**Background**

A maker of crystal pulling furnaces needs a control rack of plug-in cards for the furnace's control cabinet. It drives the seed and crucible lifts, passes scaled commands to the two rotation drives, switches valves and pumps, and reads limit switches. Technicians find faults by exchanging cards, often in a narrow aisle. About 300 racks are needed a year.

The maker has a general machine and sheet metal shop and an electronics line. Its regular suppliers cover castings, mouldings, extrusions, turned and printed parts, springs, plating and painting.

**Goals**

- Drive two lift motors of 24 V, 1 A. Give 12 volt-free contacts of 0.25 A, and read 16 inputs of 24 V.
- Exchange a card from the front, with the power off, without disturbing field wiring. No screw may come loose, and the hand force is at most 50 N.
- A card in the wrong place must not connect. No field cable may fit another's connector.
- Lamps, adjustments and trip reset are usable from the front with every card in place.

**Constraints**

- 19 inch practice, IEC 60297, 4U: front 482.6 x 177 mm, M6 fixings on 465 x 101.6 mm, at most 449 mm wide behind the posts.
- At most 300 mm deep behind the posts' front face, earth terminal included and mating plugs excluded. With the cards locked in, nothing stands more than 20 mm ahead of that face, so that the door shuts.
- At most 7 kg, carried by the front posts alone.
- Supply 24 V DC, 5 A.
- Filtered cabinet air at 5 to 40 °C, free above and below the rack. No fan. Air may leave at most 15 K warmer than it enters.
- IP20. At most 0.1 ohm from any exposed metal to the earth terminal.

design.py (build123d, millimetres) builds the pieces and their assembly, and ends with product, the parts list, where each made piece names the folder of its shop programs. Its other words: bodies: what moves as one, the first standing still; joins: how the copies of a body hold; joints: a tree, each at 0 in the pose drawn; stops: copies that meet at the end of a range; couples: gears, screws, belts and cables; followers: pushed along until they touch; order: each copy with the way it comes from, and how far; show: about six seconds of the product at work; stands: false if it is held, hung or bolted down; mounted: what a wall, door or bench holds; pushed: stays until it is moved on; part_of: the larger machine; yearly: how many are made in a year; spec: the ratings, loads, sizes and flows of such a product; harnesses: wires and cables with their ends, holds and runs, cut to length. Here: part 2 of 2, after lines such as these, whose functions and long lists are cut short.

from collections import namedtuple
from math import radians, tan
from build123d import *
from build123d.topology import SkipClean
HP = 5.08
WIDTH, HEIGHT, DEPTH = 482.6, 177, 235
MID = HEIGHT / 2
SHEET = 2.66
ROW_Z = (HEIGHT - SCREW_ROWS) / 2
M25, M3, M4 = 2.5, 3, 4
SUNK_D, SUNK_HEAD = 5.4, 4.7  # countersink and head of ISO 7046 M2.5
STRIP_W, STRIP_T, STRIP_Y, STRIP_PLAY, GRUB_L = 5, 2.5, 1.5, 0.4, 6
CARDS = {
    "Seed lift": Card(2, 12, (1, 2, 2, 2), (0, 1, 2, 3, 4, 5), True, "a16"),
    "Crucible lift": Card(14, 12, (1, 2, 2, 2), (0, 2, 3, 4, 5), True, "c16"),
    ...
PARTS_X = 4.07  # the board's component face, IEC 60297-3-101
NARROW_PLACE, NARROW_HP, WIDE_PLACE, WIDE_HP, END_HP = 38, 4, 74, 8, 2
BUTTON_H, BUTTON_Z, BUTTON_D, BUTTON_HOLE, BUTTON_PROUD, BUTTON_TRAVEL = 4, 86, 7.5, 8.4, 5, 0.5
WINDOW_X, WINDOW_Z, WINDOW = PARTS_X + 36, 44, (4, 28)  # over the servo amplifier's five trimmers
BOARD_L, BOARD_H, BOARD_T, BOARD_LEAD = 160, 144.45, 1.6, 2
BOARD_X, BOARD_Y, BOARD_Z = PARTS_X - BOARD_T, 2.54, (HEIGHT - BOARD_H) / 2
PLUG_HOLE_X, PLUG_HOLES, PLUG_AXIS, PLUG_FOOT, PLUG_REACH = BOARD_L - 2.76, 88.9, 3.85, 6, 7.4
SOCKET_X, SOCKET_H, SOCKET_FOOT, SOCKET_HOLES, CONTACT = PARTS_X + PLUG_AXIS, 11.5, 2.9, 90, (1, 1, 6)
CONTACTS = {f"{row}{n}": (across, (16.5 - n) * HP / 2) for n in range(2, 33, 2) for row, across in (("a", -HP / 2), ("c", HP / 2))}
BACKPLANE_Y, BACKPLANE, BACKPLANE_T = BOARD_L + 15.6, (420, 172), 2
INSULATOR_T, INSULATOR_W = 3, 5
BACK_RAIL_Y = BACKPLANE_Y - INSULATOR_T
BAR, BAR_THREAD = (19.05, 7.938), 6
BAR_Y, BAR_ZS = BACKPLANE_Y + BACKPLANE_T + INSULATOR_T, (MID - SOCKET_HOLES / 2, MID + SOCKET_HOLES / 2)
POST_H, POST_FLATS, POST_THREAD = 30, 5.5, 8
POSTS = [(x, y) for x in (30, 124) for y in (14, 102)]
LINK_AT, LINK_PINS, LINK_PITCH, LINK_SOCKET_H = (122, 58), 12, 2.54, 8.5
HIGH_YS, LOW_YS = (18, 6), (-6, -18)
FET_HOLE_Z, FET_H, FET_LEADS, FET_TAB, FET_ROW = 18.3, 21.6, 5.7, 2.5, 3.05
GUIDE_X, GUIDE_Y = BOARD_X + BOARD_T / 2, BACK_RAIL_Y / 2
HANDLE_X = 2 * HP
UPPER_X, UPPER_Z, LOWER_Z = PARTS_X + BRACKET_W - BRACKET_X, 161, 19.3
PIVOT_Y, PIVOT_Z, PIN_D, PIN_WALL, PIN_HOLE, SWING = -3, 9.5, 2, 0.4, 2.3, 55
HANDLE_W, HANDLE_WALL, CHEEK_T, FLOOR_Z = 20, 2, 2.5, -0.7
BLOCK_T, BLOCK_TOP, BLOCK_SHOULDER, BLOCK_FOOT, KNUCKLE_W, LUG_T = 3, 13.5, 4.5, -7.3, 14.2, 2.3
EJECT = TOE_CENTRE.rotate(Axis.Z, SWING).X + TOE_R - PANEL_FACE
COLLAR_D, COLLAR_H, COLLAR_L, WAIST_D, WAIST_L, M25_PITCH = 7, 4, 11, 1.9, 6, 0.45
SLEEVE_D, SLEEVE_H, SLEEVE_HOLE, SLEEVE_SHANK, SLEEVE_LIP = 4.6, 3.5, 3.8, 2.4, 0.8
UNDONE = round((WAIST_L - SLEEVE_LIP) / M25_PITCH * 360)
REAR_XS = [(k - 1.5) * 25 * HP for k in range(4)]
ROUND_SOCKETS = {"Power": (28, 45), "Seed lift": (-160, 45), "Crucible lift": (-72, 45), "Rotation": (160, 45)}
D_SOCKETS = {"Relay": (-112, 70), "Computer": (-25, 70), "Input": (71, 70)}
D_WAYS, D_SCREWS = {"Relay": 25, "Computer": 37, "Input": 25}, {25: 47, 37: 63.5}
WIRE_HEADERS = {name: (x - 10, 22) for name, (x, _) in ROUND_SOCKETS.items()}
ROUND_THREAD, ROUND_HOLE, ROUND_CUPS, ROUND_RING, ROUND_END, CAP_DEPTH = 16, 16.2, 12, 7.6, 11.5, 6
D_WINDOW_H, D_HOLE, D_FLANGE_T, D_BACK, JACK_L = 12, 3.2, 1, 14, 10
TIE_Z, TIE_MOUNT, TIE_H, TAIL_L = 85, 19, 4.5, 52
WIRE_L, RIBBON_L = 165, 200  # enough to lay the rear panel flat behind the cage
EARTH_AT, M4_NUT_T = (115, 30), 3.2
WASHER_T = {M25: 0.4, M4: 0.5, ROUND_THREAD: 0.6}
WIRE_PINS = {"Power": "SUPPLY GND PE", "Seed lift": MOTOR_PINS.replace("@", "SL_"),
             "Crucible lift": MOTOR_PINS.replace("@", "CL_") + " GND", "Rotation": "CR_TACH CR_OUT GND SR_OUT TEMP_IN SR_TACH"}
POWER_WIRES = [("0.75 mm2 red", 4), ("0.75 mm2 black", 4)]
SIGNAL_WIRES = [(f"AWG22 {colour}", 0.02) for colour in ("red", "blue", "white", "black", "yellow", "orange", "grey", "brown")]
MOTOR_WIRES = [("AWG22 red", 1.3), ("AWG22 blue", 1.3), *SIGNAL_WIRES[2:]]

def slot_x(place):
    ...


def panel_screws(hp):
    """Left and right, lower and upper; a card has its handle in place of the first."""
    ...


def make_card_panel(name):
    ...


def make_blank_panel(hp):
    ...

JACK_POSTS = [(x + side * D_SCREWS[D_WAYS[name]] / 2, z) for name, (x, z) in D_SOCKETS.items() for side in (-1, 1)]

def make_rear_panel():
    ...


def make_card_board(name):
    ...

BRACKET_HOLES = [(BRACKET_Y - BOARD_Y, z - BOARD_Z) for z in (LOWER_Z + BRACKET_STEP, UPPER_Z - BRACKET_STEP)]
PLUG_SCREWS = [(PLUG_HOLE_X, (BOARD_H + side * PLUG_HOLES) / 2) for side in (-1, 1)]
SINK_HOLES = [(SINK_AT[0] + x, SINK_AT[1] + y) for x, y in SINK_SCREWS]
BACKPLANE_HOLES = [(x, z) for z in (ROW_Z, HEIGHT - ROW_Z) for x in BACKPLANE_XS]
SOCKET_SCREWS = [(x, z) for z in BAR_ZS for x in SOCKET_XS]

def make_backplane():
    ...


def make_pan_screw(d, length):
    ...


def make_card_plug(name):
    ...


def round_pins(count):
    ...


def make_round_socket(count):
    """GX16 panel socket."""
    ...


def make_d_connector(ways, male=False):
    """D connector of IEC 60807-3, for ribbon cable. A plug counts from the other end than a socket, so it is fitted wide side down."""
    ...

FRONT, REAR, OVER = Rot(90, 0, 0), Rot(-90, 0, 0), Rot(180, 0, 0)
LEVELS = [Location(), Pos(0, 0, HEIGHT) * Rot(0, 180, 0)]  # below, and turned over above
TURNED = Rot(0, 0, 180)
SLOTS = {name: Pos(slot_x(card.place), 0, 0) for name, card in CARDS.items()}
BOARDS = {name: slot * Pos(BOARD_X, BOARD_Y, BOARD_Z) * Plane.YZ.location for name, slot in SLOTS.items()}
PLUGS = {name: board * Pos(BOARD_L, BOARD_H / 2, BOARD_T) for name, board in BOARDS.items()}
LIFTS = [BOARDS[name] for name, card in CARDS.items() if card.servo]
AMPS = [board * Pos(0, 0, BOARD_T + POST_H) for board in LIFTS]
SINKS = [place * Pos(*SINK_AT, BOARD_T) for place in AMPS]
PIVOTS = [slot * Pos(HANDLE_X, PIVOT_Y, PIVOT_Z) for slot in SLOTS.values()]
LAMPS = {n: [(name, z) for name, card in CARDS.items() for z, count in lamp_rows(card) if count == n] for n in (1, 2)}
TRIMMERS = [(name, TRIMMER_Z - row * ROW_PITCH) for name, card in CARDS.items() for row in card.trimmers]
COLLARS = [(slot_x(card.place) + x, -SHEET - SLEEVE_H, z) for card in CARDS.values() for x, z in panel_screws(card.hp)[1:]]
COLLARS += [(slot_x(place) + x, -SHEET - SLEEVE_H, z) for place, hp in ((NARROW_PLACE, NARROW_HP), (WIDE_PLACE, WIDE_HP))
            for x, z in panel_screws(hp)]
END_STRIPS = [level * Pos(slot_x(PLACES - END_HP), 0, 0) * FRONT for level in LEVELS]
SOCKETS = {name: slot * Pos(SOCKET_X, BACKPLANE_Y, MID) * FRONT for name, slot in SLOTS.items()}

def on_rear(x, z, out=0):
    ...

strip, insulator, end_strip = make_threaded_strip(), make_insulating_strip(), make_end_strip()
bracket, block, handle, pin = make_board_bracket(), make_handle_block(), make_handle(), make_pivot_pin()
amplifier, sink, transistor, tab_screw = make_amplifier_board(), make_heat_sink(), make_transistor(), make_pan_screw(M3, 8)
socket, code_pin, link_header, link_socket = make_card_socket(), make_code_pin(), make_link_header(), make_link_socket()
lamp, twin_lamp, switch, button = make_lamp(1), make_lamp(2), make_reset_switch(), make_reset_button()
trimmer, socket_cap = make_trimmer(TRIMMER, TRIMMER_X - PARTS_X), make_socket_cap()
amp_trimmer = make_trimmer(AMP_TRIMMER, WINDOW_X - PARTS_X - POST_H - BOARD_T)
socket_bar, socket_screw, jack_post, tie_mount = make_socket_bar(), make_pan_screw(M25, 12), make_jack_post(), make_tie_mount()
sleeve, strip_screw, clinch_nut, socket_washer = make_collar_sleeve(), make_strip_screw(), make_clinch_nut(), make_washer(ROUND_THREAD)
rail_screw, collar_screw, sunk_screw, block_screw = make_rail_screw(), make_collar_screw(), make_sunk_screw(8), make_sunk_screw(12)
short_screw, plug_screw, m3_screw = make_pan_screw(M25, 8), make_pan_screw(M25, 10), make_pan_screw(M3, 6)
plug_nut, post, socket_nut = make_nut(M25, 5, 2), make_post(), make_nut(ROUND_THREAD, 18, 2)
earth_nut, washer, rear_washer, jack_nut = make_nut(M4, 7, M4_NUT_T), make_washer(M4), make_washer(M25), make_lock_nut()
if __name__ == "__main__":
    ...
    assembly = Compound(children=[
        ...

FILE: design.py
        *[Pos(0, y, z) * FRONT * insulator
          for y, rows in ((BACK_RAIL_Y, (ROW_Z, HEIGHT - ROW_Z)), (BAR_Y - INSULATOR_T, BAR_ZS)) for z in rows],  # Insulating strip
        Pos(0, BACKPLANE_Y + BACKPLANE_T, 0) * FRONT * make_backplane(),  # Backplane-1
        *[place * socket for place in SOCKETS.values()],  # Card socket
        *[SOCKETS[name] * Pos(*CONTACTS[card.code], SOCKET_H) * code_pin for name, card in CARDS.items()],  # Code pin
        *[Pos(0, BAR_Y, z) * socket_bar for z in BAR_ZS],  # Socket bar
        *[Pos(x, BACKPLANE_Y - SOCKET_FOOT, z) * FRONT * socket_screw for x, z in SOCKET_SCREWS],  # Socket screw
        *[Pos(x, BACKPLANE_Y + BACKPLANE_T, z) * REAR * short_screw for x, z in BACKPLANE_HOLES],  # Backplane screw

        Pos(0, DEPTH + SHEET, 0) * FRONT * make_rear_panel(),  # Rear panel-1
        *[level * on_rear(x, ROW_Z) * rear_washer for level in LEVELS for x in REAR_XS],  # Rear washer
        *[level * on_rear(x, ROW_Z, WASHER_T[M25]) * short_screw for level in LEVELS for x in REAR_XS],  # Rear screw
        on_rear(*ROUND_SOCKETS["Power"], -SHEET) * make_round_socket(2),  # Power socket-1
        on_rear(*ROUND_SOCKETS["Seed lift"], -SHEET) * make_round_socket(7),  # Drive socket-1
        on_rear(*ROUND_SOCKETS["Crucible lift"], -SHEET) * make_round_socket(8),  # Crucible socket-1
        on_rear(*ROUND_SOCKETS["Rotation"], -SHEET) * make_round_socket(6),  # Rotation socket-1
        *[on_rear(x, TIE_Z, -SHEET) * OVER * tie_mount for x, _ in ROUND_SOCKETS.values()],  # Tie mount
        *[on_rear(*at) * socket_washer for at in ROUND_SOCKETS.values()],  # Socket washer
        *[on_rear(*at, WASHER_T[ROUND_THREAD]) * socket_nut for at in ROUND_SOCKETS.values()],  # Socket nut
        *[on_rear(*at, ROUND_END - SHEET - CAP_DEPTH) * socket_cap for at in ROUND_SOCKETS.values()],  # Socket cap
        on_rear(*D_SOCKETS["Relay"]) * TURNED * make_d_connector(D_WAYS["Relay"], male=True),  # D plug-1
        on_rear(*D_SOCKETS["Computer"]) * make_d_connector(D_WAYS["Computer"]),  # Computer socket-1
        on_rear(*D_SOCKETS["Input"]) * make_d_connector(D_WAYS["Input"]),  # D socket-1
        *[on_rear(*at, D_FLANGE_T) * jack_post for at in JACK_POSTS],  # Jack post
        *[on_rear(*at, -SHEET) * OVER * Rot(0, 0, 30) * jack_nut for at in JACK_POSTS],  # Jack nut
        on_rear(*EARTH_AT, -SHEET - WASHER_T[M4]) * OVER * make_pan_screw(M4, 16),  # Earth stud-1
        *[on_rear(*EARTH_AT, out) * washer for out in (-SHEET - WASHER_T[M4], 0)],  # Earth washer
        *[on_rear(*EARTH_AT, WASHER_T[M4] + k * M4_NUT_T) * earth_nut for k in range(2)],  # Earth nut

        SLOTS["Seed lift"] * FRONT * make_card_panel("Seed lift"),  # Seed lift panel-1
        SLOTS["Crucible lift"] * FRONT * make_card_panel("Crucible lift"),  # Crucible lift panel-1
        SLOTS["Relay"] * FRONT * make_card_panel("Relay"),  # Relay panel-1
        SLOTS["Feed"] * FRONT * make_card_panel("Feed"),  # Feed panel-1
        SLOTS["Input"] * FRONT * make_card_panel("Input"),  # Input panel-1
        SLOTS["Regulator"] * FRONT * make_card_panel("Regulator"),  # Regulator panel-1
        SLOTS["Rotation"] * FRONT * make_card_panel("Rotation"),  # Rotation panel-1
        Pos(slot_x(NARROW_PLACE), 0, 0) * FRONT * make_blank_panel(NARROW_HP),  # Narrow blank-1
        Pos(slot_x(WIDE_PLACE), 0, 0) * FRONT * make_blank_panel(WIDE_HP),  # Wide blank-1
        *[place * end_strip for place in END_STRIPS],  # End strip
        *[place * Pos(x, z, SHEET) * sunk_screw for place in END_STRIPS for x, z in panel_screws(END_HP)],  # End screw
        *[Pos(at) * FRONT * sleeve for at in COLLARS],  # Collar sleeve
        *[Pos(at) * FRONT * collar_screw for at in COLLARS],  # Collar screw

        BOARDS["Seed lift"] * make_card_board("Seed lift"),  # Seed lift board-1
        BOARDS["Crucible lift"] * make_card_board("Crucible lift"),  # Crucible lift board-1
        BOARDS["Relay"] * make_card_board("Relay"),  # Relay board-1
        BOARDS["Feed"] * make_card_board("Feed"),  # Feed board-1
        BOARDS["Input"] * make_card_board("Input"),  # Input board-1
        BOARDS["Regulator"] * make_card_board("Regulator"),  # Regulator board-1
        BOARDS["Rotation"] * make_card_board("Rotation"),  # Rotation board-1
        PLUGS["Seed lift"] * make_card_plug("Seed lift"),  # Seed lift card plug-1
        PLUGS["Crucible lift"] * make_card_plug("Crucible lift"),  # Crucible lift card plug-1
        PLUGS["Relay"] * make_card_plug("Relay"),  # Relay card plug-1
        PLUGS["Feed"] * make_card_plug("Feed"),  # Feed card plug-1
        PLUGS["Input"] * make_card_plug("Input"),  # Input card plug-1
        PLUGS["Regulator"] * make_card_plug("Regulator"),  # Regulator card plug-1
        PLUGS["Rotation"] * make_card_plug("Rotation"),  # Rotation card plug-1
        *[board * Pos(*at, BOARD_T + PLUG_FOOT) * plug_screw for board in BOARDS.values() for at in PLUG_SCREWS],  # Plug screw
        *[board * Pos(at) * OVER * plug_nut for board in BOARDS.values() for at in PLUG_SCREWS],  # Plug nut
        *[BOARDS[name] * Pos(0, z - BOARD_Z, BOARD_T) * lamp for name, z in LAMPS[1]],  # Lamp
        *[BOARDS[name] * Pos(0, z - BOARD_Z, BOARD_T) * twin_lamp for name, z in LAMPS[2]],  # Twin lamp
        *[BOARDS[name] * Pos(0, z - BOARD_Z, BOARD_T) * trimmer for name, z in TRIMMERS],  # Trimmer
        *[slot * place * bracket for slot in SLOTS.values()
          for place in (Pos(HANDLE_X, 0, LOWER_Z), Pos(UPPER_X, 0, UPPER_Z) * Rot(0, 180, 0))],  # Board bracket
        *[board * Pos(at) * OVER * short_screw for board in BOARDS.values() for at in BRACKET_HOLES],  # Board screw
        *[slot * Pos(UPPER_X, -SHEET, UPPER_Z) * FRONT * sunk_screw for slot in SLOTS.values()],  # Bracket screw
        *[slot * Pos(HANDLE_X, -SHEET - BLOCK_T, LOWER_Z) * FRONT * block_screw for slot in SLOTS.values()],  # Block screw
        *[pivot * block for pivot in PIVOTS],  # Handle block
        *[pivot * handle for pivot in PIVOTS],  # Handle
        *[pivot * Pos(-HANDLE_W / 2, 0, 0) * Rot(0, 90, 0) * pin for pivot in PIVOTS],  # Pivot pin

        *[board * Pos(0, BUTTON_Z - BOARD_Z, BOARD_T) * switch for board in LIFTS],  # Reset switch
        *[board * Pos(0, BUTTON_Z - BOARD_Z, BOARD_T) * button for board in LIFTS],  # Reset button
        *[board * Pos(*LINK_AT, BOARD_T) * link_header for board in LIFTS],  # Link header
        *[board * Pos(*at, BOARD_T) * post for board in LIFTS for at in POSTS],  # Post
        *[board * Pos(at) * OVER * m3_screw for board in LIFTS for at in POSTS],  # Post screw
        *[place * amplifier for place in AMPS],  # Amplifier board
        *[place * Pos(*at, BOARD_T) * m3_screw for place in AMPS for at in POSTS],  # Amplifier screw
        *[place * Pos(LINK_AT) * link_socket for place in AMPS],  # Link socket
        *[place * Pos(0, WINDOW_Z - BOARD_Z + (k - 2) * HP, BOARD_T) * amp_trimmer for place in AMPS for k in range(5)],  # Amplifier trimmer
        *[place * sink for place in SINKS],  # Heat sink
        *[place * Pos(at) * OVER * m3_screw for place in AMPS for at in SINK_HOLES],  # Sink screw
        *[place * Pos(0, y) * transistor for place in SINKS for y in HIGH_YS],  # High transistor
        *[place * Pos(0, y) * transistor for place in SINKS for y in LOW_YS],  # Low transistor
        *[place * Pos(-FET_TAB, y, FET_HOLE_Z) * Rot(0, -90, 0) * tab_screw for place in SINKS for y in HIGH_YS + LOW_YS],  # Tab screw
    ])


# ---- Product

RIGHT, LEFT, FORE, AFT, UP, DOWN = [1, 0, 0], [-1, 0, 0], [0, -1, 0], [0, 1, 0], [0, 0, 1], [0, 0, -1]
NUMBERED = list(enumerate(CARDS, 1))
ON_EACH_CARD = {"Collar sleeve": 3, "Plug screw": 2, "Plug nut": 2, "Board bracket": 2, "Board screw": 2, "Bracket screw": 1,
                "Block screw": 1, "Handle block": 1, "Pivot pin": 1}
ON_EACH_LIFT = {"Reset switch": 1, "Link header": 1, "Link socket": 1, "Post": 4, "Post screw": 4, "Amplifier board": 1, "Amplifier screw": 4,
                "Amplifier trimmer": 5, "Heat sink": 1, "Sink screw": 2, "High transistor": 2, "Low transistor": 2, "Tab screw": 4}
COLLAR_PANELS = [f"{name} panel" for name in CARDS for _ in range(3)] + ["Narrow blank"] * 2 + ["Wide blank"] * 4
LAMP_COPIES = [(f"{piece}-{k}", name) for n, piece in ((1, "Lamp"), (2, "Twin lamp")) for k, (name, _) in enumerate(LAMPS[n], 1)]
LAMP_COPIES += [(f"Trimmer-{k}", name) for k, (name, _) in enumerate(TRIMMERS, 1)]  # fitted just as the lamps are


def some(piece, count, batch=1):
    """The copies of a piece in one batch of so many."""
    return [f"{piece}-{(batch - 1) * count + k + 1}" for k in range(count)]


def put(copies, way, travel=25):
    return {"put": [copies] if isinstance(copies, str) else copies, "from": way, "travel": travel}


def made(names, material, finish):
    return {name: {"folder": name.lower().replace(" ", "_"), "material": material, "finish": finish} for name in names}


def unit(name, material, finish, grams, **more):
    return {"bought": name, "material": material, "finish": finish, "grams": grams, **more}


def thread(male, d, pitch, z0, z1):
    return [{"male": male, "d": d, "pitch": pitch, "from": [0, 0, z0], "to": [0, 0, z1]}]


def round_unit(pins, amps):
    return unit(f"GX16 panel socket, {pins} pins, 125 V, {amps} A", "zinc alloy", "nickel", 12, threads=thread(True, ROUND_THREAD, 1, 0, 11.5))


def sunk_unit(length):
    return unit(f"countersunk screw ISO 7046 M2.5 x {length}", "steel", "zinc steel", length / 25,
                threads=thread(True, M25, M25_PITCH, (M25 - SUNK_D) / 2, -length))


def undone(n, angle=UNDONE):
    return {f"{lock}.turn": angle for lock in some("lock", 3, n)}


def bridge(n):
    return some("High transistor", 2, n) + some("Low transistor", 2, n)


def collars(numbers):
    return put([f"Collar {half}-{k}" for k in numbers for half in ("sleeve", "screw")], FORE)


def rail_screws(numbers, way):
    return [put([f"Rail {piece}-{k}" for k in numbers], way) for piece in ("washer", "screw")]


def prepared(copy, *steps):
    return {"group": copy.lower(), "steps": [{"put": [copy]}, *steps]}


def amplifier_steps(n):
    return [
        put([f"Reset switch-{n}", f"Reset button-{n}"], RIGHT),
        put([f"Link header-{n}", *some("Post", 4, n)], RIGHT),
        put(some("Post screw", 4, n), LEFT),
        {"group": f"amplifier {n}", "steps": [
            {"put": [f"Heat sink-{n}"]}, put(bridge(n), FORE), put(some("Tab screw", 4, n), FORE),
            put(f"Amplifier board-{n}", LEFT), put(some("Sink screw", 2, n), LEFT), put(f"Link socket-{n}", LEFT),
            *[put(copy, RIGHT) for copy in some("Amplifier trimmer", 5, n)]]},
        put(f"@amplifier {n}", RIGHT),
        put(some("Amplifier screw", 4, n), RIGHT),
    ]


def card_steps(n, name):
    return [
        {"group": name, "steps": [
            {"put": [f"{name} board-1"]},
            put(f"{name} card plug-1", RIGHT), put(some("Plug screw", 2, n), RIGHT), put(some("Plug nut", 2, n), LEFT),
            put([copy for copy, card in LAMP_COPIES if card == name], RIGHT),
            put(some("Board bracket", 2, n), RIGHT), put(some("Board screw", 2, n), LEFT),
            *(amplifier_steps(n) if CARDS[name].servo else []),
            prepared(f"{name} panel-1", collars(range(3 * n - 2, 3 * n + 1))),
            put(f"@{name.lower()} panel-1", FORE), put(f"Bracket screw-{n}", FORE),
            put(f"Handle block-{n}", FORE), put(f"Block screw-{n}", FORE),
            put(f"Handle-{n}", FORE), put(f"Pivot pin-{n}", LEFT)]},
        put(f"@{name}", FORE, 180),
    ]


def card_body(n, name):
    counts = ON_EACH_CARD | (ON_EACH_LIFT if CARDS[name].servo else {})
    return [f"{name} panel-1", f"{name} board-1", f"{name} card plug-1", *[copy for copy, card in LAMP_COPIES if card == name],
            *[copy for piece, count in counts.items() for copy in some(piece, count, n)]]


def card_joints(n):
    return [
        {"name": f"card-{n}", "type": "slide", "on": "frame", "moves": f"card-{n}", "axis": FORE, "range": [0, 150],
         "at": [PIVOTS[n - 1].position.X - HANDLE_X + GUIDE_X, GUIDE_Y, MID], "comes_out": True, "after": undone(n)},
        {"name": f"handle-{n}", "type": "hinge", "on": f"card-{n}", "moves": f"handle-{n}", "at": PIVOTS[n - 1].position,
         "axis": RIGHT, "range": [0, SWING], "holds_by": [f"Handle-{n}", f"Handle block-{n}"], "after": undone(n)},
        *[{"name": lock, "type": "turn-slide", "on": f"card-{n}", "moves": lock, "at": at, "axis": FORE,
           "range": {"turn": [0, UNDONE], "slide": [0, WAIST_L - SLEEVE_LIP]}} for lock, at in zip(some("lock", 3, n), COLLARS[3 * n - 3:])],
    ]


def harness(name, header, socket, run, **more):
    return {"name": name, "after": "Card guide-14", "ends": {"board": {"board": "Backplane-1", **header}, "socket": socket}, "runs": [run], **more}


def wire_harness(name, ref, socket, sizes):
    """Wires from a crimp housing on the backplane, through a service loop and a tie, to the solder cups of a round socket."""
    (x, z), y = ROUND_SOCKETS[name], DEPTH - ROUND_CUPS
    cups = {str(k): [x + u, y, z - v] for k, (u, v) in enumerate(round_pins(len(sizes)), 1)}
    tie = {"tie": f"Tie mount-{list(ROUND_SOCKETS).index(name) + 1}", "at": [x, DEPTH - TIE_H - 3, TIE_Z], "along": DOWN}
    loop = [WIRE_HEADERS[name][0], BAR_Y + BAR[0] + 6, TIE_Z]
    return harness(name, {"ref": ref}, {"on": socket, "by": "solder", "at": [x, y, z], "out": FORE, "pins": cups},
                   {"via": ["board", WIRE_L, loop, "tie", TAIL_L, "socket"], "cover": "ties"}, holds={"tie": tie},
                   wires=[[net, f"board.{k}", f"socket.{k}", *size] for k, net, size in zip(cups, WIRE_PINS[name].split(), sizes)])


def power_harness():
    power, (x, z) = wire_harness("Power", "J8", "Power socket-1", POWER_WIRES), EARTH_AT
    power["ends"]["earth"] = {"on": "Earth stud-1", "by": "ring M4", "at": [x, DEPTH - WASHER_T[M4], z], "out": RIGHT, "row": FORE}
    power["runs"].append(["board", WIRE_L, [x + 10, DEPTH - 26, z + 4], "earth"])
    power["wires"].append(["PE", "board.3", "earth.1", "0.75 mm2 green-yellow"])
    return power


def ribbon_harness(name, ref, socket):
    """A ribbon from its header, folded to and fro over the socket bar, to a D connector."""
    (x, z), y, ways = D_SOCKETS[name], DEPTH + SHEET - D_BACK, D_WAYS[name]
    near, far, over, under = BAR_Y + 6, DEPTH - 6, BAR_ZS[1] + 6, BAR_ZS[1] - 23
    folds = [[x, *at] for at in ((near, over), (far, over), (far, under), (near, under), (near, z))]
    return harness(name, {"ref": ref, "exit": DOWN, "keyed": "by length: no ribbon reaches another header of its size"},
                   {"on": "Rear panel-1", "drawn": socket, "by": f"D-sub {ways}", "at": [x, y, z], "out": FORE, "row": RIGHT},
                   {"via": ["board", RIBBON_L, *folds, "socket"], "dressed": True},
                   cables=[{"kind": f"ribbon {ways}-way", "from": "board", "to": "socket", "amps": 0.5}])


CAPTIVE_SCREW = "captive collar screw M2.5 x 11, slotted, in a knurled press-in sleeve"

product = {
    "name": "Crystal furnace control rack",
    "yearly": 300,
    "part_of": "crystal pulling furnace",
    "stands": False,
    "mounted": some("Rack ear", 2),
    "pieces": {
        **made(["Side plate", "Rear panel", "Narrow blank", "Wide blank", "End strip", "Cover"], "aluminium 5052-H32", "aluminium"),
        **made([f"{name} panel" for name in CARDS], "aluminium 5052-H32", "aluminium"),
        **made(["Rack ear", "Front rail", "Rear rail", "Backplane rail", "Heat sink"], "aluminium 6063-T6", "aluminium"),
        **made(["Board bracket", "Socket bar"], "aluminium 6061-T6", "aluminium"),
        **made(["Threaded strip"], "free-cutting steel 11SMnPb30", "zinc steel"),
        **made(["Card guide", "Handle", "Insulating strip"], "PC V0", "black plastic"),
        **made(["Handle block"], "zinc", "nickel"),
        **made([f"{name} board" for name in CARDS] + ["Amplifier board", "Backplane"], "FR4", "green plastic"),
        "Rail screw": {"bought": "ISO7380 M4x14", "finish": "zinc steel"},
        **dict.fromkeys(["Backplane screw", "Rear screw", "Board screw"], {"bought": "ISO7045 M2.5x8"}),
        **dict.fromkeys(["Post screw", "Amplifier screw", "Sink screw"], {"bought": "ISO7045 M3x6"}),
        "Tab screw": {"bought": "ISO7045 M3x8"},
        **dict.fromkeys(["End screw", "Bracket screw"], sunk_unit(8)),
        "Block screw": sunk_unit(12),
        "Plug screw": {"bought": "ISO7045 M2.5x10"},
        "Socket screw": {"bought": "ISO7045 M2.5x12"},
        "Clinch nut": {"bought": "CLINCH M4"},
        "Strip screw": unit("cup point set screw ISO 4029 M2.5 x 6", "steel", "zinc steel", 0.2, threads=thread(True, M25, M25_PITCH, 0, -GRUB_L)),
        "Plug nut": {"bought": "ISO4032 M2.5"},
        "Pivot pin": unit("slotted spring pin ISO 8752 2 x 20, heavy duty, 2.82 kN", "spring steel", "oiled spring steel", 0.3, flexible=True),
        "Earth stud": {"bought": "ISO7045 M4x16"},
        **dict.fromkeys(["Earth washer", "Rail washer"], unit("toothed lock washer DIN 6797 A 4.3", "spring steel", "zinc steel", 0.1)),
        "Rear washer": unit("toothed lock washer DIN 6797 A 2.7", "spring steel", "zinc steel", 0.05),
        "Earth nut": {"bought": "ISO4032 M4"},
        "Collar screw": unit(CAPTIVE_SCREW, "steel", "nickel", 1.5, threads=thread(True, M25, M25_PITCH, -WAIST_L, -COLLAR_L)),
        "Collar sleeve": unit(CAPTIVE_SCREW, "steel", "nickel", 0.4),
        "Post": unit("hexagon standoff M3 x 30, female-female, 5.5 across flats, brass", "brass", "brass", 5.9,
                     threads=thread(False, M3, 0.5, 0, POST_THREAD) + thread(False, M3, 0.5, POST_H, POST_H - POST_THREAD)),
        "Lamp": unit("LED 3 mm green, right-angle board indicator", "epoxy", "clear", 0.4),
        "Twin lamp": unit("LED 3 mm green, two-level right-angle board indicator", "epoxy", "clear", 0.8),
        "Trimmer": unit("multi-turn trimmer 9.5 x 4.8 x 10, side adjust", "PBT", "black plastic", 1),
        "Amplifier trimmer": unit("multi-turn trimmer 19 x 4.8 x 6.4, end adjust", "PBT", "black plastic", 1.2),
        "Reset switch": unit("right-angle board push switch, momentary, with red cap, 50 mA", "PA6", "black plastic", 0.6),
        "Reset button": unit("right-angle board push switch, momentary, with red cap, 50 mA", "ABS", "#b5202e plastic", 0.4),
        **{f"{name} card plug": unit(f"DIN 41612 type D plug, 32 pins, right-angle, 6 A, without pin {card.code}", "PBT", "light grey plastic", 14)
           for name, card in CARDS.items()},
        "Code pin": unit("code pin for DIN 41612 type D", "PBT", "red plastic", 0.01),
        "Card socket": unit("DIN 41612 type D socket, 32 pins, straight, 6 A", "PBT", "light grey plastic", 14),
        "Link header": unit("stacking pin header 1 x 12, 2.54 mm, 3 A", "PBT", "black plastic", 2),
        "Link socket": unit("pin socket 1 x 12, 2.54 mm, 3 A", "PBT", "black plastic", 1),
        "High transistor": unit("P-channel MOSFET IRFI9Z34G, 60 V, 12 A, TO-220 full pack", "epoxy", "black plastic", 2),
        "Low transistor": unit("N-channel MOSFET IRLIZ44N, 55 V, 30 A, TO-220 full pack", "epoxy", "black plastic", 2),
        "Power socket": round_unit(2, 7),
        "Drive socket": round_unit(7, 5),
        "Crucible socket": round_unit(8, 5),
        "Rotation socket": round_unit(6, 5),
        "Socket cap": unit("screw cap for GX16 panel socket", "zinc alloy", "nickel", 5, threads=thread(False, ROUND_THREAD, 1, 0, CAP_DEPTH)),
        "Tie mount": unit("cable tie mount 19 x 19, self-adhesive", "PA6", "white plastic", 0.8),
        "Socket washer": unit("toothed panel lock washer 16.3 x 21", "spring steel", "nickel", 0.6),
        "Socket nut": unit("panel nut M16 x 1", "brass", "nickel", 1.4, threads=thread(False, ROUND_THREAD, 1, 0, 2)),
        "D socket": unit("D-sub 25 socket for ribbon cable, 1 A", "steel", "nickel", 12),
        "D plug": unit("D-sub 25 plug for ribbon cable, 1 A", "steel", "nickel", 12),
        "Computer socket": unit("D-sub 37 socket for ribbon cable, 1 A", "steel", "nickel", 17),
        "Jack post": unit("D-sub jack screw M3 x 10", "brass", "nickel", 1.2, threads=thread(True, M3, 0.5, 0, -JACK_L)),
        "Jack nut": {"bought": "ISO10511 M3"},
    },
    "bodies": {
        "frame": [],
        **{f"card-{n}": card_body(n, name) for n, name in NUMBERED},
        **{f"handle-{n}": [f"Handle-{n}"] for n, _ in NUMBERED},
        **{f"lock-{k}": [f"Collar screw-{k}"] for k in range(1, 3 * len(CARDS) + 1)},
        **{f"reset-{n}": [f"Reset button-{n}"] for n in (1, 2)},
    },
    "joins": [
        *[[copy, f"{piece}-{level}", "snap"] for level in (1, 2) for copy in some("Card guide", 7, level)
          for piece in ("Front rail", "Backplane rail")],
        *[[f"Pivot pin-{n}", f"Handle block-{n}", "press"] for n, _ in NUMBERED],
        *[[f"Card socket-{n}", "Backplane-1", "solder"] for n, _ in NUMBERED],
        *[[f"Code pin-{n}", f"Card socket-{n}", "press"] for n, _ in NUMBERED],
        *[[f"Collar sleeve-{k}", f"{panel}-1", "press"] for k, panel in enumerate(COLLAR_PANELS, 1)],
        *[[nut, f"{sheet}-{n}", "press"] for n in (1, 2) for nut, sheet in zip(some("Clinch nut", 3, n), ("Side plate", "Cover", "Cover"))],
        *[[mount, "Rear panel-1", "glue"] for mount in some("Tie mount", 4)],
        *[[f"{name} card plug-1", f"{name} board-1", "solder"] for name in CARDS],
        *[[copy, f"{name} board-1", "solder"] for copy, name in LAMP_COPIES],
        *[[f"{piece}-{n}", f"{name} board-1", "solder"] for n, name in NUMBERED[:2] for piece in ("Reset switch", "Link header")],
        *[[copy, f"Amplifier board-{n}", "solder"] for n in (1, 2) for copy in [f"Link socket-{n}", *bridge(n), *some("Amplifier trimmer", 5, n)]],
    ],
    "joints": [
        *[joint for n, _ in NUMBERED for joint in card_joints(n)],
        *[{"name": f"reset-{n}", "type": "slide", "on": f"card-{n}", "moves": f"reset-{n}", "axis": AFT, "range": [0, BUTTON_TRAVEL],
           "at": [SLOTS[name].position.X + PARTS_X + BUTTON_H, 0, BUTTON_Z]} for n, name in NUMBERED[:2]],
    ],
    "stops": [stop for n, name in NUMBERED for stop in (
        {"joint": f"card-{n}", "at": 0, "between": [f"{name} panel-1", "Front rail-1"]},
        {"joint": f"handle-{n}", "at": 0, "between": [f"Handle-{n}", f"Handle block-{n}"]},
        {"joint": f"handle-{n}", "at": SWING, "between": [f"Handle-{n}", f"Handle block-{n}"]})],
    # A collar screw turns and slides in its sleeve, on the card; the strip is its nut
    "couples": [{"follows": f"lock-{k}.slide", "drive": f"lock-{k}.turn", "ratio": M25_PITCH / 360,
                 "between": [f"Threaded strip-{1 + (z > MID)}", f"Collar screw-{k}"]} for k, (_, _, z) in enumerate(COLLARS[:3 * len(CARDS)], 1)],
    "followers": [{"joint": f"card-{n}", "between": [f"Handle-{n}", "Front rail-1"], "pushed": True} for n, _ in NUMBERED],
    "order": [
        {"put": ["Side plate-1"]},
        put("Clinch nut-1", LEFT),
        put("Rack ear-1", RIGHT),
        put(some("Front rail", 2) + some("Backplane rail", 2), LEFT),
        *rail_screws(range(1, 6), RIGHT),
        put(some("Insulating strip", 2), AFT),
        prepared("Backplane-1", put(some("Card socket", 7), FORE), put(some("Code pin", 7), FORE),
                 put(some("Insulating strip", 2, 2), AFT), put(some("Socket bar", 2), AFT), put(some("Socket screw", 14), FORE)),
        put("@backplane-1", AFT, 80),
        put(some("Backplane screw", 16), AFT),
        put(some("Rear rail", 2), LEFT),
        put(some("Threaded strip", 2), LEFT, 440),
        prepared("Cover-1", put("Clinch nut-2", RIGHT), put("Clinch nut-3", LEFT)),
        put("@cover-1", LEFT, 440),
        prepared("Cover-2", put("Clinch nut-5", LEFT), put("Clinch nut-6", RIGHT)),
        put("@cover-2", LEFT, 440),
        *rail_screws(range(6, 12), RIGHT),
        prepared("Side plate-2", put("Clinch nut-4", RIGHT)),
        put("@side plate-2", LEFT),
        put("Rack ear-2", LEFT),
        *rail_screws(range(12, 23), LEFT),
        put(some("Strip screw", 4), FORE),
        put(some("Card guide", 7), UP),
        put(some("Card guide", 7, 2), DOWN),
        {"group": "rear", "steps": [
            {"put": ["Rear panel-1"]},
            put(["Power socket-1", "Drive socket-1", "Crucible socket-1", "Rotation socket-1"], FORE),
            put(some("Socket washer", 4), AFT), put(some("Socket nut", 4), AFT), put(some("Socket cap", 4), AFT),
            put(["D plug-1", "Computer socket-1", "D socket-1"], AFT), put(some("Jack post", 6), AFT), put(some("Jack nut", 6), FORE),
            put(some("Tie mount", 4), FORE), put("Earth washer-1", FORE), put("Earth stud-1", FORE),
            put("Earth washer-2", AFT), put("Earth nut-1", AFT), put("Earth nut-2", AFT)]},
        put("@rear", AFT, 45),
        put(some("Rear washer", 8), AFT),
        put(some("Rear screw", 8), AFT),
        prepared("Narrow blank-1", collars(range(22, 24))),
        put("@narrow blank-1", FORE),
        prepared("Wide blank-1", collars(range(24, 28))),
        put("@wide blank-1", FORE),
        put(some("End strip", 2), FORE),
        put(some("End screw", 4), FORE),
        *[step for n, name in NUMBERED for step in card_steps(n, name)],
    ],
    "harnesses": [
        power_harness(),
        wire_harness("Seed lift", "J9", "Drive socket-1", MOTOR_WIRES[:7]),
        wire_harness("Crucible lift", "J10", "Crucible socket-1", MOTOR_WIRES),
        wire_harness("Rotation", "J11", "Rotation socket-1", SIGNAL_WIRES[:6]),
        ribbon_harness("Relay", "J12", "D plug-1"),
        ribbon_harness("Computer", "J13", "Computer socket-1"),
        ribbon_harness("Input", "J14", "D socket-1"),
    ],
    "show": [
        {"move": undone(2), "seconds": 0.6},
        {"move": {"handle-2": SWING}, "seconds": 0.6},
        {"move": {"card-2": 140}, "seconds": 1.4},
        {"move": {"handle-2": 0}, "seconds": 0.3},
        {"move": {"card-2": 0}, "seconds": 1.2},
        {"move": undone(2, 0), "seconds": 0.6},
        {"light": True, "seconds": 0.8},
        {"move": {"reset-2": BUTTON_TRAVEL}, "seconds": 0.3},
        {"move": {"reset-2": 0}, "seconds": 0.3},
    ],
    "spec": {
        "size": [WIDTH, None, HEIGHT], "grams": 5600, "ip": 20, "range_c": [5, 40],
        "volts": 24, "watts": 100,  # with the motors; some 20 W stays in the rack
        "mates": [["Rack ear-1", "rack 19"], ["Rack ear-2", "rack 19"]],
        "work": [{"drive": "handle-1", "by": "finger", "out": "card-1", "travel": round(EJECT, 1), "newtons": 40}],
    },
}
